**Kick-off: welding cobot training cart**

A firm that hires out training equipment wants a mobile trainer for robot MIG welding: a six-axis collaborative arm with a torch, on a rolling fixture table. Vocational schools take it by the term. It travels by truck, and every group that uses it is new to it. We plan 120 a year.

**Arm**
- Payload 10 kg, torch included, with its centre of mass within 100 mm of the tool flange's centre.
- Reach at least 1,100 mm from the base axis to the flange. Flange to ISO 9409-1-50-4-M6.
- Returns to a taught point within 0.2 mm.
- Students teach it by leading the torch by hand. It stops on contact (ISO 10218-1, ISO/TS 15066) and holds its pose when power fails.
- Sealed to IP54 against grinding dust and wet cloths.
- A technician can change a joint's drive on site with hand tools.

**Table**
- At least 650 x 1,100 mm, 800 to 1,050 mm above the floor, with 16 mm bores on a 50.8 mm grid for the schools' clamps.
- Carries 2,220 N of fixtures and work when parked.
- Students stand at the front and along both long sides.

**Cart**
- At most 1,200 mm wide and 1,600 mm long over everything, for double doors and goods lifts. At most 400 kg with a full spool.
- Must not tip with the loaded arm stretched out to any side.

**Welding**
- Up to 300 A with 1.2 mm wire, from 15 kg spools of 300 x 100 mm with a 51 mm bore.
- It carries the hirer's standard power source: 355 wide, 630 long, 570 mm high, 68 kg, 400 V three-phase. The robot may use a 230 V, 16 A socket. The school supplies the gas.
- Welding current must find no way through the arm.
- A stop button within reach at the front and another at the rear. Each ends both motion and arc.

The designer's answer:

## What the arm asks of everything else

The worst pose is the arm stretched level with 10 kg, its centre 100 mm beyond the flange. With estimated link masses, and 1.7 kg for the torch cable and its holder on the forearm, J2 holds (9.5×0.33 + 4.5×0.60 + 4.5×0.95 + 1.7×0.80 + 2.5×1.13 + 1×1.22 + 10×1.34) × 9.81 = 284 Nm. That figure sizes the large drives, the table's rails and the stance. The other cases are 2,220 N on the table, a cart of about 370 kg rolling on its casters, and 300 A that must stay in the welding circuit.

## Where the arm stands, and four other choices

| Choice | Taken | Alternative | Why it loses |
|---|---|---|---|
| Arm's place | rear edge, on the centreline | middle of a long edge | takes one of the three sides where students stand |
| Reducer | strain wave | planetary, 3 arcmin play | 0.00087 rad × 1,240 mm = 1.1 mm at the flange; 0.2 is allowed |
| Contact sensing | torque sensor on each output | motor current alone | if gear friction is a tenth of J2's 279 Nm, it hides 28 / 1.24 = 23 N at the flange |
| Torch cable | outside the arm | through the joints | the cable is 21 mm thick; the cable tubes' bores are 18, 14 and 10 mm |
| Stance | casters plus four levelling feet | casters alone | wheels swivelled inward stand 370 mm apart, the feet 682 mm |

From the rear edge, the far corner of the table is 1,157 mm from J1. Links of 540 and 540 mm, with 160 mm from J5 to the flange and a 150 mm side offset, reach √(1,240² + 150²) = 1,249 mm.

The feet lie 341 mm from the centreline. To the right, where spool and feeder hang, about 345 kg × 0.29 m resists 34 kg × (0.86 − 0.34) m: a factor of 5.7. The full table load at that edge adds 226 kg × 0.04 m and leaves 3.7. On the casters it is about 2, so the arm works on its feet only. With the full table load at the edge it would even tip there, 23 + 44 against 46 kg m, so a switch on each foot must lock the arm until the feet carry the cart.

## A table that stays open from below

The top is 15 mm steel, 762 x 1,219 mm, at 915 mm. It rests on folded rails and three ribs. The ribs lie between the rows of bores, and the side and end rails are notched 14 mm deep under each bore, so that clamps can lock from below.

The notch is the rail's weakest section: a web of 71 x 4 mm, with a modulus of 3,360 mm³. Half the table load at mid-span, half the weight of top and arm, and half the arm's 284 Nm give 279 + 93 + 142 = 514 Nm, or 153 MPa in S235. With the whole load over one rail it would be 793 Nm and 236 MPa, right at the yield point, if the 15 mm top carried none of it. So the side rails must be 105 mm deep, not 85, above a side panel 20 mm shorter: 4 × 91² / 6 = 5,521 mm³ and 144 MPa, for 1.3 kg more. Thicker webs would reach under the nearest bores.

Parked, the legs stand on M12 feet. Rolling, the whole cart hangs on the shelf, which is therefore 5 mm thick where the panels are 3 mm.

## Six joints from three drives

Each drive is a cartridge: frameless motor, strain-wave set, crossed roller bearing, torque sensor, brake, two encoder rings and a board round a hollow shaft. It is run in on the bench and then screwed into its casting. The rated torque is motor × ratio × 0.75, or the gear's limit.

| Axis | Must hold, Nm | Rated / peak | Brake at the joint | Hub screws slip at |
|---|---|---|---|---|
| J1 | 0 on a level floor | 279 / 459 | 624 | 720 |
| J2 | 284 | 279 / 459 | 624 | 720 |
| J3 | 125 | 140 / 204 | 280 | 290 |
| J4 | 39 | 40 / 100 | 100 | 165 |
| J5 | 28 | 40 / 100 | 100 | 165 |
| J6 | 10 | 40 / 100 | 100 | 165 |

For J2, eight M8 screws clamp with 240 kN: 240,000 × 0.15 × 0.020 = 720 Nm. J1's bearing takes the 284 Nm as a tilt: 2 × 284 / 0.1 = 5.7 kN on its rollers, against a static rating of about 40 kN for this size. The upper arm's waist, about 112 mm across with a 6 mm wall, sees some 5 MPa. Stiffness and casting set that wall, not strength.

## Keeping 300 A out of the arm

One barrier is not enough, since a workpiece can lean against the arm. The torch bracket therefore stands on a 14 mm laminate disc, and the arm's plate on a 2 mm laminate sheet with four laminate bushes round its bolts. Torch body and neck have insulation of their own, and a ceramic pin keys the body. The live wire drive stands on a laminate plate in its steel case. The table top is blackened and oiled, not painted, because it carries the return current.

## Pieces

| Pieces | Material | Process | What it asks of the shape |
|---|---|---|---|
| Top, arm plate | S235 | laser, drill, ream | bores cut undersize first |
| Legs, rails, ribs, shelf, panels | S235 | laser, fold, powder coat | inner bends of one thickness; frame welded in a jig |
| Feeder case, hood, door | steel DC01 | laser, fold | 1.5 mm sheet |
| Base and five links | A356 | sand casting, machining | one core each; even walls |
| Link covers, trim rings, torch handle | PA12 | nylon powder printing | no draft needed |
| Drive housings, caps, shields | 6061-T6 | turning | seats that must run true share one chucking |
| Hubs, rotor shafts | C45 | turning; shafts ground | a hardened track for the seal |
| Torque sensors | 42CrMo4 | turning, milling | four beams between slots |
| Torch body; neck | brass C360; copper | turning; tube bending | |
| Insulators | phenolic laminate | turning, milling, laser | |
| Spool cover | ABS | vacuum forming | drafted walls |

At 120 a year, sand patterns suit the links better than steel dies. The cover screws' bosses are up to 12 mm thick on a 6 mm wall and would freeze after it, so they need chills or a riser.

Bought: motors, gears, bearings, brakes, seals, controller, tablet pendant, wire drive, contactors, casters and the torch's wear parts.

## Cables that turn with the joints

One 14 mm cable runs from the controller to a sealed gland in the base. Six motor cables and a bus go on through the cable tubes. At each joint a grommet grips them at the output, and a small plate behind the board holds the sensor lead and, up to J5, the bus, so that twist doesn't reach their plugs.

The torch cable runs through a bell-mouthed saddle on a spring above the forearm, and the wrist draws on a loop behind the arm. The power source's weld lead, control cable and the gas hose go to the feeder on the right side. Either stop button cuts the servo amplifiers, drops the brakes and opens two contactors in the power source's supply.

## Building it and opening it again

Weld and coat the frame, then fit top, shelf with casters, panels, spool and feeder, and load controller and power source. Screw J1's drive into the shoulder and the base to it, then go outward link by link. Upper arm, elbow and wrist are screwed to the drive before them through their cover openings; the forearm slides over an adapter and is held by six radial screws. The harness follows, then gaskets and covers, then torch and cable holder.

For service, a cover comes off, the harness is drawn back out of the joint's tube, the next link is unscrewed and the drive comes out as one unit. For J4, the forearm slides off its adapter, which is then unscrewed. For J1, the whole arm is first unbolted from its plate, since the base is screwed to that drive from below.

## Check against the brief

The model that follows has none of the changes asked for above and below yet; all but the hoist hold up its release.

| Target | Verdict |
|---|---|
| Payload 10 kg with torch | narrowly missed on estimated masses: at full reach J2 needs 284 Nm, rated 279, peak 459; the other joints hold it, J4 with 39 of 40. The upper arm must lose 60 mm, which saves 24.2 × 0.06 × 9.81 = 14 Nm and leaves 1,190 mm of reach. J2 at 270 Nm and J4 then pass by only about 3%, so the built links must still be weighed |
| Reach 1,100 mm | met, 1,249 |
| Tool flange | met: four M6 on a 50 mm circle, 63 mm pilot, 31.5 mm recess, 6 mm pin hole |
| Repeat within 0.2 mm | to be tested |
| Hand leading, contact stop, standards | to be tested, the first two also with newcomers |
| Holds without power | met: each brake exceeds its joint's load |
| IP54 | to be tested |
| Drive change on site | to be tested: the harness has to be threaded again and the joint calibrated, and for J1 the 40 kg arm must be lifted off. A hoist must carry it, and also the outer links when J2 or J3 is opened |
| Table size, height, grid | met: 762 x 1,219 at 915 mm |
| 2,220 N on the table | met with the load in the middle, 153 MPa in the side rails; missed with all of it over one rail, 236 MPa, and to be tested there once the rails are deeper |
| Three open sides | partly missed: front and left are free, but on the right the spool cover and the feeder stand out 156 and 247 mm beyond the top. Both must move to the rear; a layout has to show room beside the cable loop and within 1,600 mm |
| Width and length | met: 1,027 mm from stop button to feeder door pull; about 1,400 mm with the arm pointing forward |
| 400 kg | not shown: steelwork and casters 206, power source 68, arm 40, controller 20, spool 15 and some 20 for feeder, torch, contactors and cables make about 370 kg. That is only 8% under the limit, on estimates, so the first cart must be weighed with all changes in it |
| Travel by truck | not shown: the frame has no lashing points yet and needs them, and shelf, casters and the arm's brakes must be worked out for the jolts |
| No tipping | met on the feet, factor 5.7, or 3.7 with the full table load at the edge; on the casters it stays open until the foot switches lock the arm |
| Welding at 300 A | to be tested; the wear parts are rated 350 A |
| Spool and power source | met: the hub is 50.6 mm thick for the 51 mm bore; 64 mm stays free between power source and rails |
| 230 V, 16 A socket | met: the controller draws 2,000 / 230 = 8.7 A |
| No current through the arm | partly missed: insulated at both ends, but work that leans on the arm still has a way through the arm's earth wires to the earthed top. A current sensor round the whole cable from controller to arm must open the contactors; its threshold has to be worked out |
| Stops at front and rear | partly missed: the front has a stop only while the tablet hangs in its holder, so a fixed one must be added on the front left leg; the other stop is on the rear left leg |

Weak spots, of which I accept only the last:
- J2 is 2% over its rated torque at full reach. Each kilogram there takes 13 Nm, so the rating covers 9.6 kg.
- Joint travel is limited in software, with no hard stops. These limits must be safety-rated, or one fault can tear live cables.
- J3 twists its cables by up to 285° over about 150 mm; their life must be tested before release, and J3's range cut if they fail.
- A new torch cable has to be threaded through the saddle, feeder end first.

design.py (build123d, millimetres) builds the pieces and their assembly, and ends with product, the parts list, where each made piece names the folder of its shop programs. Its other words: bodies: what moves as one, the first standing still; joins: how the copies of a body hold; joints: a tree, each at 0 in the pose drawn; flexible: thin and springy; stops: copies that meet at the end of a range; couples: gears, screws, belts and cables; springs: their two ends; cables: drawn only; order: each copy with the way it comes from, and how far; show: about six seconds of the product at work; beside: lies by the product; carries: the load of its use; yearly: how many are made in a year; spec: the ratings, loads, sizes and flows of such a product; drives: what moves each axis; tools: tool points with their payload; unit: two parts of one bought reducer or screw. Part 1 of 6:

FILE: design.py
"""Welding cobot training cart: a six-axis collaborative arm with a MIG torch on a rolling fixture table."""

import math
from collections import defaultdict, namedtuple
from functools import cache
from types import SimpleNamespace

from build123d import *


# ---------------------------------------------------------------- cart
GRID, GRID_X, GRID_Y, GRID_HOLE = 50.8, 15, 24, 16  # 16 mm fixture system on a 2 inch grid
TOP_W, TOP_L, TOP_T, TOP_CORNER, TOP_Z = GRID * GRID_X, GRID * GRID_Y, 15, 10, 915
FRAME_X, FRAME_Y, FRAME_Z = 323, 513, TOP_Z - TOP_T  # outer faces of the legs, and their top
LEG_W, LEG_TOE, LEG_T, LEG_BOLT = 75, 44, 5, 42
INNER_X, INNER_Y = FRAME_X - LEG_T, FRAME_Y - LEG_T
FOOT_Z, FOOT_T, FOOT_OUT = 35, 12, 18
RAIL_H, RAIL_W, RAIL_T = 85, 45, 4
RIB_H, RIB_W, RIB_Y = 60, 26, (-3 * GRID, 3 * GRID, 8 * GRID)  # between the rows of the grid
RIB_RELIEF_D = 44  # the rear rib stays 10 clear of the arm plate's insulated bolts
NOTCH_W, NOTCH_DEEP = 22, 14  # the rails are cut away under each fixture hole, for its locking bolt
SIDE_SCREWS, END_SCREWS, RAIL_HOLE = (-8 * GRID, 0, 8 * GRID), (-2.5 * GRID, 2.5 * GRID), 26  # between the rows of the grid
TOP_SCREWS = [(x * (INNER_X - RAIL_HOLE), y) for x in (-1, 1) for y in SIDE_SCREWS] + [(x, y * (INNER_Y - RAIL_HOLE)) for x in END_SCREWS for y in (-1, 1)]
SHEET = 3
SHELF_Z, SHELF_LIP, SHELF_BOLT_Z = 176, 35, 195
SHELF_T = 5  # on its casters, the whole cart stands on the shelf
SHELF_TOP = SHELF_Z + SHELF_T
PANEL_Z, PANEL_TOP, PANEL_LIP = 440, FRAME_Z - RAIL_H - 2, 25
FRONT_BOLTS_Z, REAR_BOLTS_Z = (540, 740), (480, 630)
CASTER_X, CASTER_Y, CASTER_TRAIL, CASTER_BOLTS = 220, 380, 35, (60, 80)
WHEEL_D, WHEEL_W = 150, 46
PLATE_W, PLATE_T, PLATE_BOLTS = 5 * GRID, 20, 4 * GRID
PLATE_SHEET, PLATE_BUSH_FLANGE, PLATE_BUSH_IN = 2, (24, 3), 6  # a sheet and four fitted bushes insulate the arm from the welding current, and locate it on the grid

# ---------------------------------------------------------------- units on the cart
WELDER_W, WELDER_L, WELDER_H, WELDER_Y = 355, 630, 570, -464
WELDER_FEET = [(x * 150, WELDER_Y + y) for x in (-1, 1) for y in (30, WELDER_L - 30)]
CONTROL_W, CONTROL_L, CONTROL_H, CONTROL_Y = 410, 277, 370, 336
ARM_PLUG_Z, ARM_PLUG_L = 300, 55  # the arm's cable, on the controller's back
CONTROL_FEET = [(x * 150, CONTROL_Y + y * 105) for x in (-1, 1) for y in (-1, 1)]
TABLET_X, TABLET_Z, TABLET_W, TABLET_H, TABLET_T = 190, 587, 180, 146, 16
TABLET_STUDS, STUD_D, STUD_HEAD = [(TABLET_X + x * 37.5 - 10, TABLET_Z + 37.5) for x in (-1, 1)], 7, 14  # the pendant hangs on them in two open slots
DOCK_GUIDE = 27  # the slots guide the studs so far, and then flare out
HOLDER_Z, HOLDER_TOP, TABLET_LEAD = 388, 795, (TABLET_X - 10, TABLET_Z + 37.5)
WORK_LUG, WORK_LUG_HOLES = (-4.5 * GRID, 4 * GRID), ((0, 0), (0, -16))  # the work lead is screwed to the bare underside of the top
EARTH_BOLT, LUG_L = (-290, 120), 42  # the protective earth, on the shelf
GROMMET_AT, GROMMET_D, STATION_EYE = (392, 560), 56, 54  # for the leads to the feeder and to the button box
STATION_X, STATION_Z, STATION_W, STATION_H, STATION_D = -308, 768, 96, 72, 44
STATION_SCREWS_Z, STATION_SCREW_IN = (STATION_Z - 18, STATION_Z + 18), 38
STOP_BOX = (72, 72, 50)  # a second emergency stop, on the rear left leg
CONTACTOR_AT, CONTACTOR = (-262, 265), (90, 130, 120)  # on the shelf
CONTACTOR_FEET = [(CONTACTOR_AT[0], CONTACTOR_AT[1] + y) for y in (-40, 40)]
SPOOL_Y, SPOOL_Z, SPOOL_D, SPOOL_W, SPOOL_BORE = -222, 568, 300, 100, 51  # 12 inch spool on a 2 inch hub
HANGER_W, HANGER_OUT, HANGER_Z, HANGER_KNEE, HANGER_TOP = 150, 44, 480, 700, 880
HANGER_BOLTS = [(SPOOL_Y + y * 40, z) for y in (-1, 1) for z in (505, 735)]
COLLAR_D, COLLAR_L, COLLAR_PCD, SPINDLE_D, SPINDLE_L = 70, 46, 52, 25, 173
HOOD_D, HOOD_RIM, HOOD_BACK, HOOD_DEEP = 338, 358, 14, 156
HOOD_T, HOOD_WALL = (2.9, 2.6), (2.3, 2.6)  # flats and drawn walls of the back and the front shell
FEEDER_X, FEEDER_Y, FEEDER_Z, FEEDER_FOOT = 400, 125, 632, 6
FEEDER_W, FEEDER_L, FEEDER_H, FEEDER_EAVE, FEEDER_RIDGE, FEEDER_T = 210, 235, 168, 92, 108, 1.5
WIRE_X, WIRE_Z, ROLL_D, ROLL_PITCH, ROLL_SPAN = 140, 88, 41, 41.2, 48  # the wire's line in the feeder, and its rolls
ROLL_TEETH, PINION_TEETH, GEAR_W, GEAR_PLAY = 41, 19, 5, 0.2  # module 1
WIRE_D, GROOVE_ANGLE, GUIDE_GAP = 1.2, 40, 11  # the rolls' V-grooves, and the wire's free length at each side of a nip
DRIVE_BASE = (186, 175, 12)  # the insulating plate under the live wire drive
ARM_PIVOT, ARM_T, ARM_PAD_Z, ARM_PAD_T, ARM_LIFT, BLOCK_TOP = 7, 9.5, 116, 8, 4, 112  # the pressure arms
PRESS_WIRE, PRESS_D, PRESS_COILS, PRESS_FREE, PRESS_L = 1.6, 13, 5, 27, 20  # each spring gives 61 N, and its arm 270 N at the nip
BEZEL_D, BEZEL_DROP = 56, 38  # the arch round the inlet, in the feeder's front wall
GUN_D, GUN_HEAD_Z, GUN_SOCKET_Z, GUN_L = 44, 26, 48, 66  # the gun adapter, from the face of the drive's outlet block
GUN_LUG_Z, GUN_LUG_FLAT, GUN_LOCK_Z, GUN_LOCK_FLAT = 38, 19.5, -6.5, 5  # its flats for the weld lead's lug and for the set screw
GUN_HOLE, GUN_BUSH_D, SHROUD_T, SHROUD_SCREWS = 32, 50, 3, ((36, 25), (-25, -36))  # its bush in the rear wall, and its shroud, with y downward
WELD_LEAD_D, LUG_AXIS = 16, 9.7  # 70 mm2, and how far its lug's barrel lies over the palm's face
DOOR_Z, DOOR_EDGE, DOOR_LAP, DOOR_OPEN, HINGE_L, HINGE_LEAF = 25, 3, 12, 184.5, 140, 16  # the feeder's side door
PULL_Y, PULL_W, PULL_Z, PULL_OUT, PULL_DOWN = 162, 80, 161, 18, 11  # the finger pull, folded from the door's top edge
TRAY_Y, TRAY_W, TRAY_OUT, TRAY_ROOT, TRAY_TIP, TRAY_Z = 205, 280, 290, 165, 60, FEEDER_Z - FEEDER_FOOT
TRAY_BOLTS = [(TRAY_Y + y * 100, TRAY_Z - z) for y in (-1, 1) for z in (45, 135)]
FEEDER_BOLTS = [(x, y) for x in (25, FEEDER_W - 25) for y in (28, FEEDER_L - 52)]

# ---------------------------------------------------------------- arm
ARM_Y, ARM_Z = (TOP_L - PLATE_W) / 2, TOP_Z + PLATE_SHEET + PLATE_T
SHOULDER_H, UPPER_ARM_L, FOREARM_L, WRIST_OFFSET, FLANGE_L = 245, 540, 540, 150, 160
SEAT_1, SEAT_2, SEAT_3, SEAT_4, SEAT_5, SEAT_6 = 66, 122, 112, 165, 80, 120  # each drive's face, along its axis
SEAM, GASKET_T, GASKET_GAP = 1.5, 1, 0.8
BASE_D, BASE_TOP_D, BASE_RIM, BASE_PCD, BASE_ROOM_D = 190, 152, 14, 168, 150
GLAND_TURN, GLAND_TILT, GLAND_R, GLAND_Z = 60, 21, 88, 22  # the cable gland at the back of the base
ADAPTER_D, ADAPTER_L, ADAPTER_SCREW_Z, ADAPTER_GRIP = 94, 56, 45, 6.5
ADAPTER_SEAL, ADAPTER_GROOVE_Z, ADAPTER_GROOVE_W, ADAPTER_GROOVE_D, SLEEVE_LEAD_IN = (90, 2), 6, 2.65, 90.8, 1.2  # the O-ring under the forearm
FLANGE_D, ISO_PCD, ISO_PILOT, ISO_RECESS = 90, 50, 63, 31.5  # ISO 9409-1-50-4-M6
FLANGE_DOT_D, FLANGE_DOT_Z, FLANGE_DOTS = 4, 11, (261, 279)  # two dimples in the flange's side
COVER_BOSS, COVER_SCREW, COVER_GRIP = {4: (12, 16), 3: (9.5, 10.5)}, {4: 12, 3: 10}, 5  # bosses and screw lengths by thread

# Control rows of each link's skin: the point on the inside of the bend, the point on the outside, and half the thickness.
SHOULDER_ROWS = ((-76, -185, 76, -185, 76), (-76, -150, 76, -140, 76), (-76, -120, 76, -90, 76), (-76, -100, 76, -40, 76), (-76, -88, 76, 8, 76), (-76, -79, 76, 52, 76),
                 (-79, -76, 52, 73, 76), (-88, -76, 8, 76, 76), (-100, -76, -40, 76, 76), (-113, -76, -85, 76, 76), (-128, -76, -128, 76, 76))
UPPER_ARM_ROWS = ((-117, 76, -117, -76, 76), (-131, 76, -155, -76, 76), (-143, 76, -195, -76, 76), (-153, 78, -245, -74, 75), (-157, 86, -276, -45, 74), (-158, 100, -277, 15, 72),
                  (-158, 125, -276, 85, 68), (-159, 175, -274, 160, 63), (-161, 240, -273, 240, 60), (-162, 310, -273, 310, 58), (-162, 375, -273, 385, 58), (-161, 425, -273, 455, 60),
                  (-159, 452, -274, 520, 63), (-156, 466, -274, 575, 65), (-150, 473, -246, 603, 65), (-139, 475, -195, 605, 65), (-124, 475, -150, 605, 65), (-106, 475, -106, 605, 65))
ELBOW_ROWS = ((-56, -171, 56, -171, 56), (-60, -145, 60, -135, 60), (-63, -118, 63, -95, 63), (-65, -95, 65, -50, 65), (-65, -79, 67, -5, 65), (-65, -69, 63, 38, 65),
              (-69, -65, 36, 63, 65), (-79, -65, -5, 66, 65), (-91, -65, -45, 65, 65), (-103, -65, -82, 65, 65), (-116, -65, -116, 65, 65))
FOREARM_ROWS = ((-57, 380, 57, 380, 57), (-55, 350, 55, 350, 55), (-53, 322, 53, 322, 53), (-46, 297, 46, 297, 46), (-46, 278, 46, 278, 46), (-46, 255, 46, 255, 46), (-45, 220, 45, 220, 45),
                (-44, 175, 44, 175, 44), (-43, 125, 44, 120, 44), (-43, 88, 47, 70, 46), (-44, 63, 52, 25, 50), (-46, 50, 50, -24, 51), (-51, 45, 23, -51, 51), (-60, 45, -20, -50, 47),
                (-72, 45, -56, -45, 45), (-86, 45, -86, -45, 45))
WRIST_ROWS = ((45, -126, -45, -126, 45), (45, -106, -45, -92, 45), (45, -88, -45, -55, 45), (46, -72, -45, -18, 45), (50, -59, -43, 22, 45), (56, -50, -22, 43, 45),
              (62, -46, 14, 45, 45), (68, -45, 46, 45, 45), (75, -45, 75, 45, 45))

# The joint board and the encoder rings are the same in all drives
BOARD_D, BOARD_BORE, BOARD_T, BOARD_PCD, BOARD_NOTCH, SPACER_L = 62, 22, 1.6, 46, 4, 6
BOARD_SLIT, BOARD_SLIT_TURN = 5, 318  # the board slips off the harness through this slit
BOARD_PLUGS, BOARD_PLUG_R = {"brake": 97, "sensor": 143, "bus out": 217, "bus in": 263, "lamp": 39}, 25
CHIP_H, CHIP_GAP = 0.9, 0.5  # an encoder chip's height over the board, and the air between it and its ring
RING_D, RING_T, OUT_RING_T, RING_GAP, LINER_T = 36, 3, 5, CHIP_H + CHIP_GAP, 0.25
LEAD_PLATE_R, LEAD_PLATE_W, LEAD_PLATE_T, LEAD_PLATE_UP, LEAD_PLATE_ENDS = 14, 7, 2, 12, (60, 300)  # behind the board, on two of its screws
LEAD_TIE_W, LEAD_TIE_T, LEAD_TIE_SPAN, LEAD_TIE_HOLE = 1.8, 0.8, 4.8, 2.4
# Where each cable lies in the harness, as radius and angle, and its diameter
SLOTS = {"J1": (6.4, 122, 4.5), "J2": (6.4, 178, 4.5), "J3": (6, 270, 4.5), "J4": (4.9, 30, 3.5), "J5": (2.7, 90, 3.5), "J6": (2.7, 210, 3.5), "bus": (2.7, 330, 3), "sensor": (3.9, 150, 1.5)}
GROMMET_GRIP, GROMMET_OVER = 0.87, 1.08  # a grommet's holes against their cables, and its outside against its bore
SHIELD_T, NOTCH_R = 8, 5.5
TIE_PLACES = 16  # equal holes in the circular spline, as it is sold: two take dowels, which only clock it, the others class 12.9 screws, which carry its torque
NIP = 0.2  # air under a bearing cap, so that its screws squeeze the crossed roller bearing's outer ring
SHIM_T = 1  # on the inner ring; each shim is chosen to stand its drive's "nip" over the hub's face, within 0.005
CLIP_T, CLIP_GROOVE, CLIP_DEEP, CLIP_OUT, CLIP_GAP = 0.8, 0.9, 0.6, 1.4, 20  # the retaining rings at the rotor's fixed bearing
SHAFT_FLANGE_T, BUSH_WALL, TUBE_BUSH_L = 4.5, 1, 8
Plug = namedtuple("Plug", "name nose socket body")  # sizes along the radius, across and along the axis
POWER_PLUG = Plug("Motor plug", (9.6, 9.6, 10), (12.4, 12.4, 12), (9.6, 11, 10))  # 2 x 2 poles at 4.2 pitch
WRIST_PLUG = Plug("Wrist motor plug", (4, 12.6, 6), (6.4, 15, 7), (5, 13, 7))  # 4 poles in a row at 3 pitch
FIT, PILOT, GLUE = 0.04, 0.12, 0.06  # play of a turned pilot, of one in a link, and of a bonded seat
JOURNAL, RETAINED = 0.01, 0.02  # a ball bearing's ground k5 journal is so much larger; a bearing ring or a sleeve set in retaining compound has so much play
CENTRED = 0.01  # play of the H6/h5 pilots that centre the strain wave gear
BASE_SLOT, STRUT_SLOT = (8, 6 + FIT, 8), (6, 4 + FIT, 4.5)  # of two dowels, the second stands in a slot: its length, width and depth
CHROME = 0.02  # hard chrome on the cable tubes, for their seals and bushes
MARK_D, MARK_DEEP, MARK_Z = 2, 0.8, 6  # a zero mark on each side of each joint's seam
LAMP_W, LAMP_FROM, LAMP_OUT, LAMP_BOARD = 8, 58, 48, (44, 22)


def drive_sizes(**sizes):
    """One size of drive. Its z runs along the joint's axis toward the output, from the face of the casting that it is screwed to."""
    s = SimpleNamespace(**sizes)
    s.race_z = 2 + s.cross[2]  # outer face of the crossed roller bearing
    s.hub_z = s.race_z + SHIM_T  # the hub's face, on which the torque sensor lies
    s.pilot_z = s.hub_z + 3
    s.cap_z = s.race_z + 2 + s.seal[2]
    s.out_z = s.cap_z + 1 + s.sensor_t  # output face
    s.beam_z = s.out_z - 3
    s.relief_d = (s.cross[0] + s.cross[1]) / 2 + 2.5
    s.flex_z = -1 - s.flex_l  # open end of the flexspline
    s.spline_z = s.flex_z + 2 + s.spline_w
    s.front_z = s.flex_z - 7  # front face of the rotor's fixed bearing
    s.stator_z = s.flex_z - 16
    s.motor_z = s.stator_z - s.stator_l - 3  # rear face of the motor housing
    s.shield_z = s.motor_z - SHIELD_T
    s.brake_z = s.shield_z + 1 - s.brake_l
    s.board_z = s.brake_z - SPACER_L
    s.end_z = s.board_z - BOARD_T - RING_GAP - OUT_RING_T
    return s


# Screws are (thread, length, pitch circle, count or places); bearings and seals are (bore, outside, width)
# The hub screws are of class 12.9 and clamp sensor, hub and flexspline face to face with 240, 130 and 92 kN; of this the shim leads about 28, 23 and 17 kN through the inner ring.
LARGE = drive_sizes(name="Large", gear=32, ratio=120, flange_d=141, pilot_d=122, flange_screws=(5, 35, 131, 12), seat_t=16, skirt_d=143, web_t=8,
                    cross=(80, 120, 16), seal=(85, 110, 6), sensor_d=120, sensor_t=10, rim_d=101, beam_w=12, out_screws=(5, 16, 110, 12), hub_screws=(8, 45, 40, 8),
                    spline_d=110, spline_w=14, spigot_d=90, tie_screws=(5, 75, 100, TIE_PLACES), flex_d=82, flex_l=40, boss_d=52, boss_bore=26, boss_t=11,
                    wave_w=12, wave_screws=(4, 16, 42, 4), front=(30, 42, 7), rear=(25, 37, 7), stator_d=90, stator_l=28, rotor_d=55,
                    brake_d=86, brake_l=15, brake_screws=(4, 16, 76, 3), tube_d=20, dowel=4,
                    input_seal=(50, 58, 4), tube_seal=(20, 26, 4), tie_dowel=(5, 24), plug=POWER_PLUG, plug_r=50, nip=0.02, harness=list(SLOTS))
MEDIUM = drive_sizes(name="Medium", gear=25, ratio=100, flange_d=119, pilot_d=98, flange_screws=(4, 30, 109, 12), seat_t=14, skirt_d=121, web_t=7,
                     cross=(60, 90, 13), seal=(65, 82, 5), sensor_d=100, sensor_t=8, rim_d=81, beam_w=9, out_screws=(5, 14, 90, 8), hub_screws=(6, 35, 30, 8),
                     spline_d=85, spline_w=10, spigot_d=67, tie_screws=(4, 80, 75, TIE_PLACES), flex_d=63.5, flex_l=33, boss_d=40, boss_bore=20, boss_t=8,
                     wave_w=10, wave_screws=(4, 14, 35, 4), front=(25, 37, 7), rear=(20, 32, 7), stator_d=68, stator_l=36, rotor_d=37,
                     brake_d=65, brake_l=14, brake_screws=(3, 16, 57, 3), tube_d=16, dowel=4,
                     input_seal=(45, 52, 4), tube_seal=(16, 22, 3), tie_dowel=(4, 20), plug=POWER_PLUG, plug_r=39.5, nip=0.02, harness=list(SLOTS)[3:])
SMALL = drive_sizes(name="Small", gear=20, ratio=100, flange_d=83, pilot_d=71, flange_screws=(3, 25, 77, 8), seat_t=12, skirt_d=84, web_t=6,
                    cross=(40, 65, 10), seal=(45, 58, 4), sensor_d=70, sensor_t=7, rim_d=55, beam_w=9, out_screws=(4, 12, 62, 8), hub_screws=(5, 30, 24, 8),
                    spline_d=70, spline_w=7.5, spigot_d=54, tie_screws=(3, 60, 62, TIE_PLACES), flex_d=50.8, flex_l=29, boss_d=32, boss_bore=16, boss_t=7,
                    wave_w=8, wave_screws=(3, 12, 28, 4), front=(20, 32, 7), rear=(17, 26, 5), stator_d=50, stator_l=20, rotor_d=29,
                    brake_d=54, brake_l=13, brake_screws=(3, 16, 46, 3), tube_d=12, dowel=3,
                    input_seal=(35, 42, 4), tube_seal=(12, 16, 3), tie_dowel=(3, 16), plug=WRIST_PLUG, plug_r=30.7, nip=0.01, harness=list(SLOTS)[4:])
DRIVES = {s.name: s for s in (LARGE, MEDIUM, SMALL)}

# ---------------------------------------------------------------- torch and cable holder
INSULATOR_T, TORCH_BASE_D, TORCH_BASE_T, TORCH_BASE_PCD = 14, 86, 10, 72
TORCH_AHEAD, TORCH_UP, TORCH_RISE = 250, 138, 22.5  # the nose of the torch body, from the flange
STRUT_W, STRUT_LOW, STRUT_HIGH, STRUT_HEAD, STRUT_LEAN = 46, -20, 26, 14, 35
STRUT_SCREWS = [(x, y) for x in (-2, 16) for y in (-15, 15)]
STRUT_PANEL_AT, STRUT_PANEL, STRUT_PANEL_DEEP = (135, -10), (150, 26), 2  # sunk in each side
JAW_H, JAW_L, JAW_Z, JAW_GAP, JAW_SCREWS = 24, 44, 24, 0.5, (37, 22)
BODY_D, BODY_L, BODY_BORE, LOCK_T, LOCK_D, WIRE_BRAKE_Z = 26, 120, 10, 22, 46, 86
NUT_THREAD, NUT_THREAD_L, NUT_FLATS, NUT_Z, NUT_END, CONE_D, CONE_L = 24, 11, 30, -8, 8, 18.3, 5.4  # the neck's union nut and its 24 degree cone, as ISO 8434-1 for a 16 tube
CABLE_THREAD, CABLE_THREAD_L, CABLE_SEAL, CONNECTOR_L = 16, 14, (20, 1.15), 34  # the torch cable's connector, and the room of its O-ring
GUIDE_D, GUIDE_L, GUIDE_BORE = 12, 24, 1.6  # the wire brake's anvil
GUIDE_SOCKET, GUIDE_FUNNEL, CONNECTOR_BORE, GAS_WAY_D, GAS_WAY_R = (4.1, 7), 5.6, 5.5, 2.2, 4  # a liner's seat at each end of it, and the gas's way past
BRAKE_R, BRAKE_SEAT_D, PLUNGER_D, PLUNGER_R, PLUNGER_WAY_R = 27, 7, 3, 0.9, 0.2  # the brake's coil, its conical seat in the anvil, its released tip and the end of the tip's hole
KEY_D, KEY_L, KEY_Z, KEY_TIP, JAW_PIN_Z, STRUT_PINS = 5, 20, 60, 9.5, 32, ((-6, 0), (20, 0))  # the insulating pin that keys the torch, and the bracket's dowels
SHEATH_D, NECK_SLEEVE_T, NECK_SEAL, LINER_D = 29, 0.8, 1.2, 4  # insulation round body and neck, the room of the neck's O-ring, the wire's liner
NECK_D, NECK_WALL, NECK_IN, NECK_OUT, NECK_BEND, NECK_R, NECK_END = 16, 3, 30, 38, 24.5, 60, 140
NOZZLE_D, NOZZLE_L, BUSH_D, BUSH_L, DIFFUSER_L = 24, 68, 28, 24, 36
NOZZLE_THREAD_L, DIFFUSER_THREAD_L, TIP_THREAD_L, TIP_L = 14, 16, 7, 28
HANDLE_Z, HANDLE_END, SLEEVE_D, SLEEVE_END, TORCH_CABLE_D = 70, 215, 28, 430, 21
HANDLE_EAR_X, HANDLE_EAR_Z, HANDLE_EAR_W, HANDLE_EAR_T = 17, 64, 11, 4  # two ears are screwed to the lower jaw
LINING_D, LINING_END = 30, 164  # the insulating sleeve in the handle, over body and connector
CLAMP_Y, CLAMP_BORE, CLAMP_WALL, CLAMP_W, CLAMP_EAR, CLAMP_PAD = 278, 95, 5, 28, 62, 60
SPRING_WIRE, SPRING_R, SPRING_TURNS, SPRING_PITCH, POST_T, POST_L = 5, 21.5, 11, 13.5, 6, 24
SADDLE_L, SADDLE_W, SADDLE_H, SADDLE_BACK, SADDLE_TURN, SADDLE_CABLE = 78, 34, 36, 25, 30, 25
SADDLE_BORE, SADDLE_MOUTH, SADDLE_FLOOR = 24, 31, 4.5  # the cable runs through, and draws on the loop behind the arm
LEAD_X, LEAD_SCREWS, LEAD_PAD = -273, (200, 265), 4
P_CLIP_REACH, P_CLIP_TAIL = 27, 7  # from the screw on the elbow; the loop stays short of the upper arm

# ---------------------------------------------------------------- frames of the links and joints
Z2 = ARM_Z + SHOULDER_H
Z3, Y5 = Z2 + UPPER_ARM_L, ARM_Y - FOREARM_L
BASE_AT = Pos(0, ARM_Y, ARM_Z)
SHOULDER_AT = Pos(0, ARM_Y, Z2) * Rot(90, 0, 0)
ELBOW_AT, FOREARM_AT, WRIST_AT = Pos(0, ARM_Y, Z3), Pos(0, Y5, Z3), Pos(-WRIST_OFFSET, Y5, Z3)
# holds: the body that carries the motor; turns: the body on the output; lay: the harness's angle in the tube; clock: the angle of brake and board on their three screws
Joint = namedtuple("Joint", "name drive at holds turns lay clock", defaults=[0])
JOINTS = (Joint("J1", LARGE, Plane((0, ARM_Y, ARM_Z + SEAT_1), (0, -1, 0), (0, 0, -1)).location, "shoulder", "cart", 30, 120),  # no socket lies under the J2 drive
          Joint("J2", LARGE, Plane((-SEAT_2, ARM_Y, Z2), (0, 1, 0), (-1, 0, 0)).location, "shoulder", "upper arm", 150),
          Joint("J3", MEDIUM, Plane((-SEAT_3, ARM_Y, Z3), (0, 0, -1), (1, 0, 0)).location, "upper arm", "elbow", 240),
          Joint("J4", SMALL, Plane((0, ARM_Y - SEAT_4, Z3), (-1, 0, 0), (0, -1, 0)).location, "elbow", "forearm", 330),
          Joint("J5", SMALL, Plane((-SEAT_5, Y5, Z3), (0, 1, 0), (-1, 0, 0)).location, "forearm", "wrist", 330),
          Joint("J6", SMALL, Plane((-WRIST_OFFSET, Y5 - SEAT_6, Z3), (0, 0, 1), (0, -1, 0)).location, "wrist", "flange", 60))
J1, J2, J3, J4, J5, J6 = JOINTS
FLANGE_AT = J6.at * Pos(0, 0, FLANGE_L - SEAT_6)  # x up, z forward
TORCH_AT = FLANGE_AT * Pos(TORCH_UP, 0, TORCH_AHEAD) * Rot(0, 180 - TORCH_RISE, 0) * Rot(0, 0, 180)  # z back along the body, x up

# An end of a casting: a "seat" holds a drive, a "socket" is screwed to a drive's output, a "sleeve" slides over the forearm adapter.
End = namedtuple("End", "kind joint radius ring", defaults=[None])  # ring: diameter and length of the spigot under a trim ring
Lid = namedtuple("Lid", "x y facing screws d", defaults=[4])  # a cover's parting plane, and its screws on that plane
Link = namedtuple("Link", "at rows wall ends lids")
LINKS = {
    "shoulder": Link(SHOULDER_AT, SHOULDER_ROWS, 6, (End("seat", J1, 76, (145, 48)), End("seat", J2, 76)), (Lid(8, 8, 45, ((-58, 49), (58, 49))),)),
    "upper arm": Link(SHOULDER_AT, UPPER_ARM_ROWS, 6, (End("socket", J2, 76), End("seat", J3, 65)),
                      (Lid(-221, 0, 205, ((-62, 52), (42, 55))), Lid(-222, UPPER_ARM_L, 155, ((-36, 46), (58, 44))))),
    "elbow": Link(ELBOW_AT, ELBOW_ROWS, 6, (End("socket", J3, 65), End("seat", J4, 63, (108, 50))), (Lid(6, 0, 32, ((-58, 45), (46, 42))),)),
    "forearm": Link(FOREARM_AT, FOREARM_ROWS, 5, (End("sleeve", J4, 57), End("seat", J5, 45)), (Lid(12, 0, -32, ((-28, 37), (43, 31)), 3),)),
    "wrist": Link(WRIST_AT, WRIST_ROWS, 4.5, (End("socket", J5, 45), End("seat", J6, 45)), (Lid(-6, 0, 150, ((-33, 26), (30, 34)), 3),)),
}


# ================================================================ features
PITCH = {3: 0.5, 4: 0.7, 5: 0.8, 6: 1, 8: 1.25, 10: 1.5, 12: 1.75, 16: 1.5, 20: 1.5, 24: 1.5, 50: 1.5}
CLEAR = {3: 3.4, 4: 4.5, 5: 5.5, 6: 6.6, 8: 9, 10: 11, 12: 13.5}
HEAD = {3: 5.5, 4: 7, 5: 8.5, 6: 10, 8: 13, 10: 16, 12: 18}  # ISO 4762 heads
KEY = {3: 2.5, 4: 3, 5: 4, 6: 5, 8: 6, 10: 8, 12: 10}
LOW = (Align.CENTER, Align.CENTER, Align.MIN)
HIGH = (Align.CENTER, Align.CENTER, Align.MAX)
POINT = math.tan(math.radians(31))  # a 118 degree drill point

# A set of like holes, drilled down from the plane "at". kind: "drill", "tap" or "ream"; bore: a counterbore's diameter and depth; sink: a countersink's diameter.
Holes = namedtuple("Holes", "at points d depth kind through bore sink", defaults=["drill", True, None, None])


def polar(radius, angle):
    return radius * math.cos(math.radians(angle)), radius * math.sin(math.radians(angle))


def circle(pcd, count, start=None):
    """Points on a bolt circle; the first lies half a step off x unless told."""
    return [polar(pcd / 2, (180 / count if start is None else start) + 360 * k / count) for k in range(count)]


def above(z):
    return Pos(0, 0, z)


def below(z):
    """The underside at height z, turned over about x."""
    return Pos(0, 0, z) * Rot(180, 0, 0)


def radial(radius, z, angle=0):
    """A place on a cylinder, with z pointing outward."""
    return Rot(0, 0, angle) * Pos(radius, 0, z) * Rot(0, 90, 0)


def tap_drill(d):
    return round(d - PITCH[d] + 0.001, 1)


def drilled_depth(h):
    """How far the drill goes at full diameter."""
    return h.depth + (0 if h.through else {"drill": 0, "tap": 2 * PITCH.get(h.d, 0), "ream": 1}[h.kind])


def chamfered(points):
    """A closed outline in which (a, b, c) is the corner (a, b) with a chamfer c."""
    out = []
    for k, p in enumerate(points):
        here = Vector(p[0], p[1])
        if len(p) == 2:
            out.append((p[0], p[1]))
            continue
        for q in (points[k - 1], points[(k + 1) % len(points)]):
            v = here + (Vector(q[0], q[1]) - here).normalized() * p[2]
            out.append((v.X, v.Y))
    return out


def half_section(profile):
    """The sketch to revolve about z, from (diameter, z) corners."""
    return Plane.XZ * Face(Wire.make_polygon(chamfered([(p[0] / 2, *p[1:]) for p in profile])))


def turned(profile):
    return Solid.revolve(half_section(profile), 360, Axis.Z)


def ring_profile(bore, outside, z0, z1):
    return [(bore, z0), (outside, z0), (outside, z1), (bore, z1)]


def hole_tool(h):
    core = {"drill": h.d, "tap": h.d if h.kind != "tap" else tap_drill(h.d), "ream": h.d - 0.2}[h.kind]
    mouth = [(h.d, 0)]
    if h.bore:
        mouth = [(h.bore[0], 0), (h.bore[0], -h.bore[1]), (h.d, -h.bore[1])]
    if h.sink:
        mouth = [(h.sink, 0), (h.d, (h.d - h.sink) / 2)]
    deep = drilled_depth(h)
    floor = [(0, -deep)] if h.through else [(core, -h.depth), (core, -deep)] * (deep > h.depth) + [(0, -deep - core / 2 * POINT)]
    return turned([(0, 2), (mouth[0][0], 2), *mouth, (h.d, -h.depth), *floor])


def drill(*sets):
    """Cuts sets of holes in the part that is being built."""
    add([hole_tool(h).moved(h.at * Pos(*p)) for h in sets for p in h.points], mode=Mode.SUBTRACT)


def pin_slot(point, sizes):
    """The face of a dowel's slot, which lies along x."""
    with BuildSketch() as sketch:
        with Locations(point):
            SlotOverall(*sizes[:2])
    return sketch.face()


def outline(points):
    """A flat face; (a, b, r) is a corner with the radius r."""
    face = Face(Wire.make_polygon([p[:2] for p in points]))
    for p in points:
        if len(p) == 3:
            face = face.fillet_2d(p[2], [face.vertices().sort_by_distance(p[:2])[0]])
    return face if face.normal_at().Z > 0 else -face


def folded(points, thickness):
    """The section of a bent sheet: points run along one face, the metal lies to their left, and the inner radius is one thickness."""
    path = [Vector(*p) for p in points]
    ways = [(b - a).normalized() for a, b in zip(path, path[1:])]
    near, far = [], []
    for k, p in enumerate(path):
        a, b = ways[max(k - 1, 0)], ways[min(k, len(ways) - 1)]
        q = p + Vector(-a.Y - b.Y, a.X + b.X) * (thickness / (1 + a.dot(b)))
        turn = a.cross(b).Z
        radii = () if abs(turn) < 1e-6 else (2 * thickness, thickness) if turn > 0 else (thickness, 2 * thickness)
        near.append((p.X, p.Y, *radii[:1]))
        far.append((q.X, q.Y, *radii[1:]))
    return outline(near + far[::-1])


def pierce(plane, points, d, reach=12):
    """Cuts round holes through the sheet that lies on that plane."""
    add([Solid.make_cylinder(d / 2, 2 * reach).moved(plane.location * Pos(*p, -reach)) for p in points], mode=Mode.SUBTRACT)


def rows_along(rows, wall):
    """Close rows on the smooth curve that the control rows span, moved in by wall."""
    padded = [[2 * a - b for a, b in zip(rows[0], rows[1])], *rows, [2 * a - b for a, b in zip(rows[-1], rows[-2])]]
    out = []
    for span, t in [(k, step / 3) for k in range(len(rows) - 1) for step in range(3)] + [(len(rows) - 2, 1)]:
        weights = ((1 - t) ** 3 / 6, (3 * t**3 - 6 * t * t + 4) / 6, (-3 * t**3 + 3 * t * t + 3 * t + 1) / 6, t**3 / 6)
        slopes = (-(1 - t) ** 2, 3 * t * t - 4 * t, -3 * t * t + 2 * t + 1, t * t)
        r, d = ([sum(w * row[i] for w, row in zip(ws, padded[span:])) for i in range(5)] for ws in (weights, slopes))
        inner, outer = Vector(r[0], r[1]), Vector(r[2], r[3])
        normals = [Vector(-d[i + 1], d[i]).normalized() for i in (0, 2)]
        normals = [n if n.dot(outer - inner) > 0 else -n for n in normals]
        out.append((inner + normals[0] * wall, outer - normals[1] * wall, r[4] - wall))
    return out


def oval(inner, outer, half):
    """An upright ellipse through two points, in three equal arcs."""
    middle, across, up, step = (inner + outer) / 2, (inner - outer) / 2, Vector(0, 0, half), math.pi / 12
    spot = lambda k: middle + across * math.cos(k * step) + up * math.sin(k * step)
    way = lambda k: (up * math.cos(k * step) - across * math.sin(k * step)) * step
    return Wire([Edge.make_spline([spot(k + i) for i in range(9)], [way(k), way(k + 8)], parameters=list(range(9)), scale=False) for k in (0, 8, 16)])


@cache
def skin(name, wall=0):
    """A link's outer body, or with wall the room inside it."""
    return Solid.make_loft([oval(*row) for row in rows_along(LINKS[name].rows, wall)])


# ================================================================ castings and covers
def end_at(name, end):
    return LINKS[name].at.inverse() * end.joint.at


def lid_at(lid):
    return Plane((lid.x, lid.y, 0), polar(1, lid.facing + 90), polar(1, lid.facing)).location


def lid_screws(lid):
    return [(u, side * v) for u, v in lid.screws for side in (1, -1)]


def beyond(at, gap=0.0):
    """All that lies past a plane."""
    return Solid.make_cylinder(190, 110).moved(at * Pos(0, 0, gap))


def end_wall(end, wall):
    """The solid metal at a casting's end, from which its seat or socket is machined; it runs out into the wall."""
    s, out, inside = end.joint.drive, 2 * end.radius + 12, 2 * (end.radius - wall)
    run_out = lambda z, way: [(out, z + way * 8), (inside + 4, z + way * 8), (inside - 3, z + way * 2), (inside - 7, z), (0, z)]
    if end.kind == "socket":
        back = s.out_z + s.web_t + 1.5
        return [(0, -12), (out, -12), *([(out, back), (0, back)] if s is SMALL else run_out(back, 1))]  # the wrist has no room for it
    if end.kind == "sleeve":
        return [(0, -12), (out, -12), (out, ADAPTER_L + 16), (ADAPTER_D - 7, ADAPTER_L + 16), (ADAPTER_D - 12, ADAPTER_L + 5), (0, ADAPTER_L + 5)]
    if end.ring:
        bore, deep = end.ring[0] - 11, end.ring[1]
        return [(0, 12), (out, 12), (out, -deep - 12), (bore + 14, -deep - 12), (bore, -deep - 3), (bore, -s.seat_t, 3), (0, -s.seat_t)]
    return [(0, 12), (out, 12), *run_out(-s.seat_t, -1)]


def socket_profile(s):
    """Skirt, pilot and web that take a drive's output, from the mouth inward."""
    return [(s.skirt_d, SEAM, 0.5), (s.skirt_d, s.out_z - 3), (s.sensor_d + PILOT, s.out_z - 3, 0.5), (s.sensor_d + PILOT, s.out_z), (s.rim_d - 1, s.out_z)]


def spot_d(s):
    return s.out_screws[2] + HEAD[s.out_screws[0]] + 2


def end_cut(end):
    """What is machined out of a casting's end."""
    s, out = end.joint.drive, 2 * end.radius + 16
    if end.kind == "socket":
        back = s.out_z + s.web_t
        return [(0, -14), (out, -14), (out, SEAM), *socket_profile(s), (s.rim_d - 1, back), (spot_d(s), back), (spot_d(s), back + 3), (0, back + 3)]
    if end.kind == "sleeve":
        return [(0, -14), (out, -14), (out, SEAM), (ADAPTER_D, SEAM, SLEEVE_LEAD_IN), (ADAPTER_D, ADAPTER_L), (ADAPTER_D - 14, ADAPTER_L), (ADAPTER_D - 14, ADAPTER_L + 6), (0, ADAPTER_L + 6)]
    face = [(out, -end.ring[1]), (end.ring[0], -end.ring[1]), (end.ring[0], 0)] if end.ring else [(out, 0)]
    return [(0, 14), (out, 14), *face, (s.pilot_d + PILOT, 0, 0.5), (s.pilot_d + PILOT, -s.seat_t - 1), (0, -s.seat_t - 1)]


def socket_holes(s, at=Pos()):
    d, _, pcd, count = s.out_screws
    face = at * below(s.out_z)
    return [Holes(face, circle(pcd, count), CLEAR[d], s.web_t + 1), Holes(face, [(pcd / 2, 0)], s.dowel, s.web_t + 1, "ream")]


def adapter_screws():
    """Where the six radial screws enter the forearm, z outward."""
    return [Rot(0, 0, 30 + 60 * k) * Pos(ADAPTER_D / 2 + ADAPTER_GRIP, 0, ADAPTER_SCREW_Z) * Rot(0, 90, 0) for k in range(6)]


ADAPTER_PIN = radial(ADAPTER_D / 2, ADAPTER_SCREW_Z)  # a dowel with a thread for its puller goes through sleeve and adapter, and clocks the forearm
ADAPTER_PIN_TIGHT = 0.02  # it is pressed into the adapter


def zero_mark(radius, z, at=Pos(), angle=180):
    """A dimple beside a joint's seam; at the joint's zero it faces the one on the next link."""
    return Holes(at * radial(radius, z, angle), [(0, 0)], MARK_D, MARK_DEEP, through=False)


MARK_TURN = {"J1": 180, "J2": 0, "J3": 0, "J4": 90, "J5": 90, "J6": 180}  # on the rear or the underside


def link_marks(name):
    ends = [end for end in LINKS[name].ends if not end.ring]
    return [zero_mark(end.radius, -MARK_Z if end.kind == "seat" else MARK_Z, end_at(name, end), MARK_TURN[end.joint.name]) for end in ends]


def end_holes(name, end):
    s, at = end.joint.drive, end_at(name, end)
    if end.kind == "socket":
        return socket_holes(s, at)
    if end.kind == "sleeve":
        return [Holes(at * place * above(2), [(0, 0)], CLEAR[5], ADAPTER_GRIP + 4, sink=15.2) for place in adapter_screws()] + [Holes(at * ADAPTER_PIN * above(9), [(0, 0)], 5, 11, "ream")]
    d, length, pcd, count = s.flange_screws
    return [Holes(at, circle(pcd, count), d, length - s.cap_z + 1.5, "tap", False), Holes(at, [(pcd / 2, 0)], s.dowel, 4.5, "ream", False)]


def lid_holes(lid):
    return Holes(lid_at(lid), lid_screws(lid), lid.d, COVER_SCREW[lid.d] - COVER_GRIP + 1.5, "tap", False)


def side_holes(name):
    """Threads for the lead holder on the upper arm and the clip on the elbow."""
    if name == "upper arm":
        return [Holes(Pos(LEAD_X - 1, y, 0) * Rot(0, -90, 0), [(0, 0)], 5, 10, "tap", False) for y in LEAD_SCREWS]
    return [Holes(Pos(-SEAT_3 + MEDIUM.out_z + 4, 0, 65), [(0, 0)], 4, 7.5, "tap", False)] if name == "elbow" else []


@cache
def room(name):
    """The cored hollow of a link: its inner skin, less end walls and screw bosses."""
    link = LINKS[name]
    with BuildPart() as part:
        add(skin(name, link.wall))
        for end in link.ends:
            add(turned(end_wall(end, link.wall)).moved(end_at(name, end)), mode=Mode.SUBTRACT)
        for lid in link.lids:
            d, deep = COVER_BOSS[lid.d]
            boss = turned([(0, -deep), (d, -deep), (d, 70), (0, 70)])
            add([boss.moved(lid_at(lid) * Pos(*p)) for p in lid_screws(lid)], mode=Mode.SUBTRACT)
        if name == "upper arm":
            add([turned([(0, -16), (12, -16), (18, 0), (0, 0)]).moved(h.at) for h in side_holes(name)], mode=Mode.SUBTRACT)
    return part.part


@cache
def shell(name):
    """A link with its covers still on, its ends machined."""
    with BuildPart() as part:
        add(skin(name))
        for end in LINKS[name].ends:
            add(turned(end_cut(end)).moved(end_at(name, end)), mode=Mode.SUBTRACT)
        add(room(name), mode=Mode.SUBTRACT)
    return part.part


@cache
def make_casting(name):
    link = LINKS[name]
    with BuildPart() as part:
        add(shell(name))
        for lid in link.lids:
            add(beyond(lid_at(lid)), mode=Mode.SUBTRACT)
        drill(*[h for end in link.ends for h in end_holes(name, end)], *map(lid_holes, link.lids), *side_holes(name), *link_marks(name))
    return part.part


def lamp_window(play):
    """The strip over the shoulder's corner in which the status light sits."""
    with BuildPart() as part:
        with BuildSketch(Plane(lid_at(LINKS["shoulder"].lids[0])).offset(LAMP_FROM - 20)):
            SlotOverall(76 - 2 * play, LAMP_W - 2 * play)
        extrude(amount=70)
    return part.part


def lamp_posts():
    return [(0, side * (LAMP_BOARD[0] / 2 - 5)) for side in (1, -1)]


@cache
def make_cover(name, index=0):
    lid = LINKS[name].lids[index]
    at = lid_at(lid)
    with BuildPart() as part:
        add(shell(name))
        add(beyond(at, GASKET_GAP), mode=Mode.INTERSECT)
        drill(Holes(at * above(70), lid_screws(lid), CLEAR[lid.d], 70, bore=(HEAD[lid.d] + 1, 70 - COVER_GRIP)))
        if name == "shoulder":
            add(lamp_window(0), mode=Mode.SUBTRACT)
            posts = [turned([(0, LAMP_OUT), (8, LAMP_OUT), (8, 100), (0, 100)]).moved(at * Pos(*p)) for p in lamp_posts()]
            add([post & skin(name, 2) for post in posts])
            drill(Holes(at * below(LAMP_OUT), lamp_posts(), 2.3, 10, through=False))
    return part.part


@cache
def make_gasket(name, index=0):
    """Built flat, on its lid's plane."""
    lid = LINKS[name].lids[index]
    land = max((f for f in make_casting(name).faces().filter_by(Plane(lid_at(lid))) if abs(Plane(lid_at(lid)).to_local_coords(f.center()).Z) < 0.01), key=lambda f: f.area)
    with BuildPart() as part:
        extrude(land.moved(lid_at(lid).inverse()), amount=GASKET_T, dir=(0, 0, 1))
        pierce(Plane.XY, lid_screws(lid), CLEAR[lid.d])
    return part.part


@cache
def make_lamp_diffuser():
    with BuildPart() as part:
        add(skin("shoulder"))
        add(lamp_window(0.15), mode=Mode.INTERSECT)
        add(skin("shoulder", 3), mode=Mode.SUBTRACT)
    return part.part


@cache
def make_lamp_board():
    with BuildPart() as part:
        with BuildSketch():
            RectangleRounded(LAMP_BOARD[1], LAMP_BOARD[0], 2)
            with Locations(*lamp_posts()):
                Circle(1.6, mode=Mode.SUBTRACT)
        extrude(amount=BOARD_T)
    return part.part


def trim_ring_profile(end, tip_d):
    d, length = end.ring
    return [(d + 0.3, -length), (2 * end.radius, -length), (tip_d, 0, 0.6), (d + 0.3, 0)]


@cache
def make_base_ring():
    with BuildPart() as part:
        revolve(half_section(trim_ring_profile(LINKS["shoulder"].ends[0], BASE_TOP_D - 1)), Axis.Z)
        drill(zero_mark(BASE_TOP_D / 2 - 0.4, -MARK_Z, angle=MARK_TURN["J1"]))
    return part.part


@cache
def make_elbow_ring():
    with BuildPart() as part:
        revolve(half_section(trim_ring_profile(LINKS["elbow"].ends[1], 114)), Axis.Z)
        drill(zero_mark(57.7, -MARK_Z, angle=MARK_TURN["J4"]))
    return part.part


def base_profile():
    """In the J1 drive's frame: z points down, and the foot lies at z = SEAT_1."""
    s = LARGE
    back = s.out_z + s.web_t
    return [*socket_profile(s), (s.rim_d - 1, back), (BASE_ROOM_D, back, 3), (BASE_ROOM_D, SEAT_1, 1), (BASE_D, SEAT_1, 1), (BASE_D, SEAT_1 - BASE_RIM), (BASE_TOP_D + 2, 12), (BASE_TOP_D, SEAM, 0.5)]


BASE_BOLT_Z, BASE_PINS = SEAT_1 - BASE_RIM, circle(BASE_PCD, 2, 0)
BASE_EARTH = above(LARGE.out_z + LARGE.web_t) * Rot(0, 0, 90) * Pos(65.5, 0) * Rot(0, 0, 90)  # the earth screw inside the base
GLAND_SEAT = J1.at.inverse() * BASE_AT * Rot(0, 0, GLAND_TURN) * Pos(GLAND_R, 0, GLAND_Z) * Rot(0, 90 - GLAND_TILT, 0)

def base_holes():
    bolts = Holes(below(SEAM), circle(BASE_PCD, 4), CLEAR[8], SEAT_1 - SEAM, bore=(15, BASE_BOLT_Z - SEAM))
    return [*socket_holes(LARGE), bolts, Holes(above(SEAT_1), BASE_PINS[:1], 6, 8, "ream", False),
            Holes(GLAND_SEAT * above(6), [(0, 0)], 20, 22, "tap", False, (27, 6)), Holes(BASE_EARTH, [(0, 0)], 3, 7, "tap", False), zero_mark(BASE_TOP_D / 2 + 0.4, MARK_Z, angle=MARK_TURN["J1"])]


@cache
def make_base():
    with BuildPart() as part:
        revolve(half_section(base_profile()), Axis.Z)
        drill(*base_holes())
        extrude(above(SEAT_1) * pin_slot(BASE_PINS[1], BASE_SLOT), amount=-BASE_SLOT[2], mode=Mode.SUBTRACT)
    return part.part


def adapter_profile(grooved=True):
    """The forearm slides on greased, and comes off again for the J4 drive's service."""
    s, seat, far = SMALL, ADAPTER_D - FIT, ADAPTER_GROOVE_Z + ADAPTER_GROOVE_W
    back = s.out_z + s.web_t
    groove = [(seat, far), (ADAPTER_GROOVE_D, far), (ADAPTER_GROOVE_D, ADAPTER_GROOVE_Z), (seat, ADAPTER_GROOVE_Z)] if grooved else ()
    return [*socket_profile(s), (s.rim_d - 1, back), (ADAPTER_D - 18, back), (ADAPTER_D - 18, ADAPTER_L, 0.5), (seat, ADAPTER_L, 1), *groove, (seat, SEAM, 0.5)]


def adapter_holes():
    return [*socket_holes(SMALL), *[Holes(place * above(-ADAPTER_GRIP), [(0, 0)], 5, 11, "tap") for place in adapter_screws()], Holes(ADAPTER_PIN, [(0, 0)], 5 - ADAPTER_PIN_TIGHT, 11, "ream")]


@cache
def make_forearm_adapter():
    with BuildPart() as part:
        revolve(half_section(adapter_profile()), Axis.Z)
        drill(*adapter_holes())
    return part.part


def tool_flange_profile():
    s, face = SMALL, FLANGE_L - SEAT_6
    return [*socket_profile(s)[:-1], (40, s.out_z), (40, s.out_z + 5), (0, s.out_z + 5), (0, face - 6), (ISO_RECESS, face - 6), (ISO_RECESS, face, 0.5),
            (ISO_PILOT, face, 0.5), (ISO_PILOT, face - 3), (FLANGE_D, face - 3, 2), (FLANGE_D, SEAM, 0.5)]


def tool_flange_holes():
    s, face = SMALL, FLANGE_L - SEAT_6
    d, _, pcd, count = s.out_screws
    return [Holes(above(face), circle(pcd, count), CLEAR[d], face - s.out_z + 1, bore=(HEAD[d] + 1, face - s.out_z - s.web_t)), Holes(below(s.out_z), [(pcd / 2, 0)], s.dowel, 4.5, "ream", False),
            Holes(above(face), circle(ISO_PCD, 4), 6, 9.5, "tap", False), Holes(above(face), [(-ISO_PCD / 2, 0)], 6, 7, "ream", False),
            zero_mark(FLANGE_D / 2, MARK_Z, angle=MARK_TURN["J6"]), *[Holes(radial(FLANGE_D / 2, FLANGE_DOT_Z, angle), [(0, 0)], FLANGE_DOT_D, 0.5, through=False) for angle in FLANGE_DOTS]]


@cache
def make_tool_flange():
    with BuildPart() as part:
        revolve(half_section(tool_flange_profile()), Axis.Z)
        drill(*tool_flange_holes())
    return part.part


# ================================================================ drives: made pieces, each in its drive's frame
def gear_housing_profile(s):
    top, pilot = s.race_z + 1 - NIP, s.spigot_d + CENTRED
    relief = [(s.relief_d, 2), (s.relief_d, 1), (pilot, 1)] if s.relief_d > s.spigot_d else [(pilot, 2)]
    lead_in = [(s.spline_d, -6), (s.pilot_d, -6, 0.5)] if s.pilot_d - s.spline_d > 2 else [(s.spline_d, -6.5), (s.pilot_d, -6)]
    return [(pilot, s.spline_z, 0.5), (s.spline_d, s.spline_z, 0.5), *lead_in, (s.pilot_d, 0), (s.flange_d, 0, 0.3), (s.flange_d, top, 0.3),
            (s.cross[1] + RETAINED, top, 0.5), (s.cross[1] + RETAINED, 2), *relief]


def tie_dowels(s):
    return circle(s.tie_screws[2], 2, 0)


def tie_points(s):
    _, _, pcd, places = s.tie_screws
    return [point for k, point in enumerate(circle(pcd, places, 0)) if k % (places // 2)]


def dowel_reach(s):
    """How far the dowels through the circular spline go into each of its neighbours."""
    return (s.tie_dowel[1] - s.spline_w) / 2


def tie_reach(s):
    """How far a tie screw goes into the gear housing."""
    d, length, _, _ = s.tie_screws
    return s.shield_z + d + length - s.spline_z


def gear_housing_holes(s):
    d, _, pcd, count = s.flange_screws
    return [Holes(above(s.race_z + 1 - NIP), circle(pcd, count), CLEAR[d], s.race_z + 2), Holes(below(0), [(pcd / 2, 0)], s.dowel, 4.5, "ream", False),
            Holes(below(s.spline_z), tie_points(s), s.tie_screws[0], tie_reach(s) + 1.5, "tap", False), Holes(below(s.spline_z), tie_dowels(s), s.tie_dowel[0], dowel_reach(s) + 0.5, "ream", False)]


@cache
def make_gear_housing(size):
    s = DRIVES[size]
    with BuildPart() as part:
        revolve(half_section(gear_housing_profile(s)), Axis.Z)
        drill(*gear_housing_holes(s))
    return part.part


def bearing_cap_profile(s):
    seal_z = s.cap_z - s.seal[2]
    return [(s.relief_d, s.race_z), (s.cross[1] - FIT, s.race_z, 0.3), (s.cross[1] - FIT, s.race_z + 1), (s.flange_d, s.race_z + 1, 0.3), (s.flange_d, s.cap_z, 0.5),
            (s.seal[1], s.cap_z, 0.5), (s.seal[1], seal_z), (s.relief_d, seal_z)]


def bearing_cap_holes(s):
    d, _, pcd, count = s.flange_screws
    return [Holes(above(s.cap_z), circle(pcd, count), CLEAR[d], s.cap_z - s.race_z)]


@cache
def make_bearing_cap(size):
    s = DRIVES[size]
    with BuildPart() as part:
        revolve(half_section(bearing_cap_profile(s)), Axis.Z)
        drill(*bearing_cap_holes(s))
    return part.part


def output_hub_profile(s):
    spigot, bore, face = s.boss_bore - CENTRED, s.cross[0], s.hub_z
    seat, pilot = bore - RETAINED, s.boss_bore - FIT
    return [(s.tube_d, -4, 0.4), (spigot, -4, 0.4), (spigot, -1), (bore + 5, -1, 0.3), (bore + 5, 2), (seat, 2), (seat, face, 0.5), (pilot, face), (pilot, s.pilot_z, 0.4),
            (s.tube_d - 2, s.pilot_z, 0.5), (s.tube_d - 2, s.race_z), (s.tube_d, s.race_z)]


def output_hub_holes(s):
    d, _, pcd, count = s.hub_screws
    return [Holes(above(s.hub_z), circle(pcd, count), CLEAR[d], s.hub_z + 2)]


@cache
def make_output_hub(size):
    s = DRIVES[size]
    with BuildPart() as part:
        revolve(half_section(output_hub_profile(s)), Axis.Z)
        drill(*output_hub_holes(s))
    return part.part


def sensor_profile(s):
    return [(s.boss_bore, s.hub_z, 0.4), (s.seal[0], s.hub_z, 0.7), (s.seal[0], s.cap_z + 1), (s.sensor_d, s.cap_z + 1, 0.3), (s.sensor_d, s.out_z, 0.5),
            (s.rim_d, s.out_z, 0.3), (s.rim_d, s.beam_z), (s.boss_bore, s.beam_z, 0.8)]


def sensor_windows(s):
    """Radius, width and half angle of the four slots that leave the beams."""
    inner, outer = s.seal[0] / 2 + 0.5, s.rim_d / 2 - 0.5
    radius, width = (inner + outer) / 2, outer - inner
    return radius, width, 45 - math.degrees(math.asin((s.beam_w + width) / 2 / radius))


def sensor_holes(s):
    d, _, pcd, count = s.out_screws
    return [Holes(above(s.out_z), circle(pcd, count), d, s.sensor_t + 1, "tap"), Holes(above(s.out_z), [(pcd / 2, 0)], s.dowel, s.sensor_t + 1, "ream"),
            Holes(above(s.beam_z), circle(*s.hub_screws[2:]), CLEAR[s.hub_screws[0]], s.beam_z - s.hub_z + 1)]


@cache
def make_torque_sensor(size):
    s = DRIVES[size]
    radius, width, half = sensor_windows(s)
    with BuildPart() as part:
        revolve(half_section(sensor_profile(s)), Axis.Z)
        with BuildSketch(Plane.XY.offset(s.cap_z)):
            for k in range(4):
                SlotArc(Edge.make_circle(radius, start_angle=45 + 90 * k - half, end_angle=45 + 90 * k + half), width)
        extrude(amount=s.beam_z - s.cap_z, mode=Mode.SUBTRACT)
        drill(*sensor_holes(s))
    return part.part


def clip_groove(seat_d, z, way):
    """The corners of a retaining ring's groove that begins at z: in a bore (way 1) it runs forward, on a shaft (way -1) backward."""
    root, far = seat_d + way * 2 * CLIP_DEEP, z + way * CLIP_GROOVE
    return [(seat_d, z), (root, z), (root, far), (seat_d, far)]


def motor_housing_profile(s, grooved=True):
    front, pilot, floor, seat = s.flex_z + 2, s.spigot_d + CENTRED, s.flex_z - 1 - s.input_seal[2], s.front[1] + RETAINED
    lip = s.front_z - s.front[2]
    return [(s.spline_d, front, 0.5), (pilot, front, 0.4), (pilot, s.flex_z - 0.5), (s.input_seal[1], s.flex_z - 0.5, 0.5), (s.input_seal[1], floor),
            (seat, floor, 0.3), *(clip_groove(seat, s.front_z, 1)[::-1] if grooved else ()), (seat, lip), (s.front[1] - 3, lip), (s.front[1] - 3, lip - 1.5), (s.stator_d - 4, lip - 1.5), (s.stator_d - 4, s.stator_z),
            (s.stator_d + GLUE, s.stator_z), (s.stator_d + GLUE, s.motor_z, 0.4), (s.spline_d, s.motor_z, 0.5)]


def motor_housing_holes(s):
    """The tie holes are drilled from both ends. The pilot alone centres the housing, and the dowels' ends have room in it."""
    front, half = above(s.flex_z + 2), (s.flex_z + 2 - s.motor_z) / 2 + 1
    return [*[Holes(at, tie_points(s), CLEAR[s.tie_screws[0]], half) for at in (front, below(s.motor_z))], Holes(front, tie_dowels(s), CLEAR[s.tie_dowel[0]], dowel_reach(s) + 1.5, through=False)]


@cache
def make_motor_housing(size):
    s = DRIVES[size]
    with BuildPart() as part:
        revolve(half_section(motor_housing_profile(s)), Axis.Z)
        drill(*motor_housing_holes(s))
    return part.part


def end_shield_profile(s):
    front, lip = s.motor_z + 2, s.motor_z + 1.5 - s.rear[2]  # the rear bearing floats
    return [(s.rear[1] + RETAINED, front, 0.4), (s.stator_d, front, 0.4), (s.stator_d, s.motor_z), (s.spline_d, s.motor_z, 0.3), (s.spline_d, s.shield_z, 0.3),
            (s.brake_d + FIT, s.shield_z, 0.3), (s.brake_d + FIT, s.shield_z + 1), (s.rear[1] - 3, s.shield_z + 1), (s.rear[1] - 3, lip), (s.rear[1] + RETAINED, lip)]


def earth_screw(s):
    """On the end shield, across from the stator's terminal."""
    return below(s.shield_z) * Pos(-s.tie_screws[2] / 2, 0)


def end_shield_holes(s):
    d = s.tie_screws[0]
    return [Holes(below(s.shield_z), tie_points(s), CLEAR[d], SHIELD_T + 0.2, bore=(HEAD[d] + 0.5, d)),
            Holes(below(s.shield_z + 1), [(x, -y) for x, y in brake_bolts(s)], s.brake_screws[0], SHIELD_T + 2, "tap"), Holes(earth_screw(s), [(0, 0)], 3, SHIELD_T + 1, "tap")]


def lead_notch(s):
    """Inner radius and width of the notch for the stator's terminal."""
    return s.stator_d / 2 - 7, s.plug.socket[1] + 1
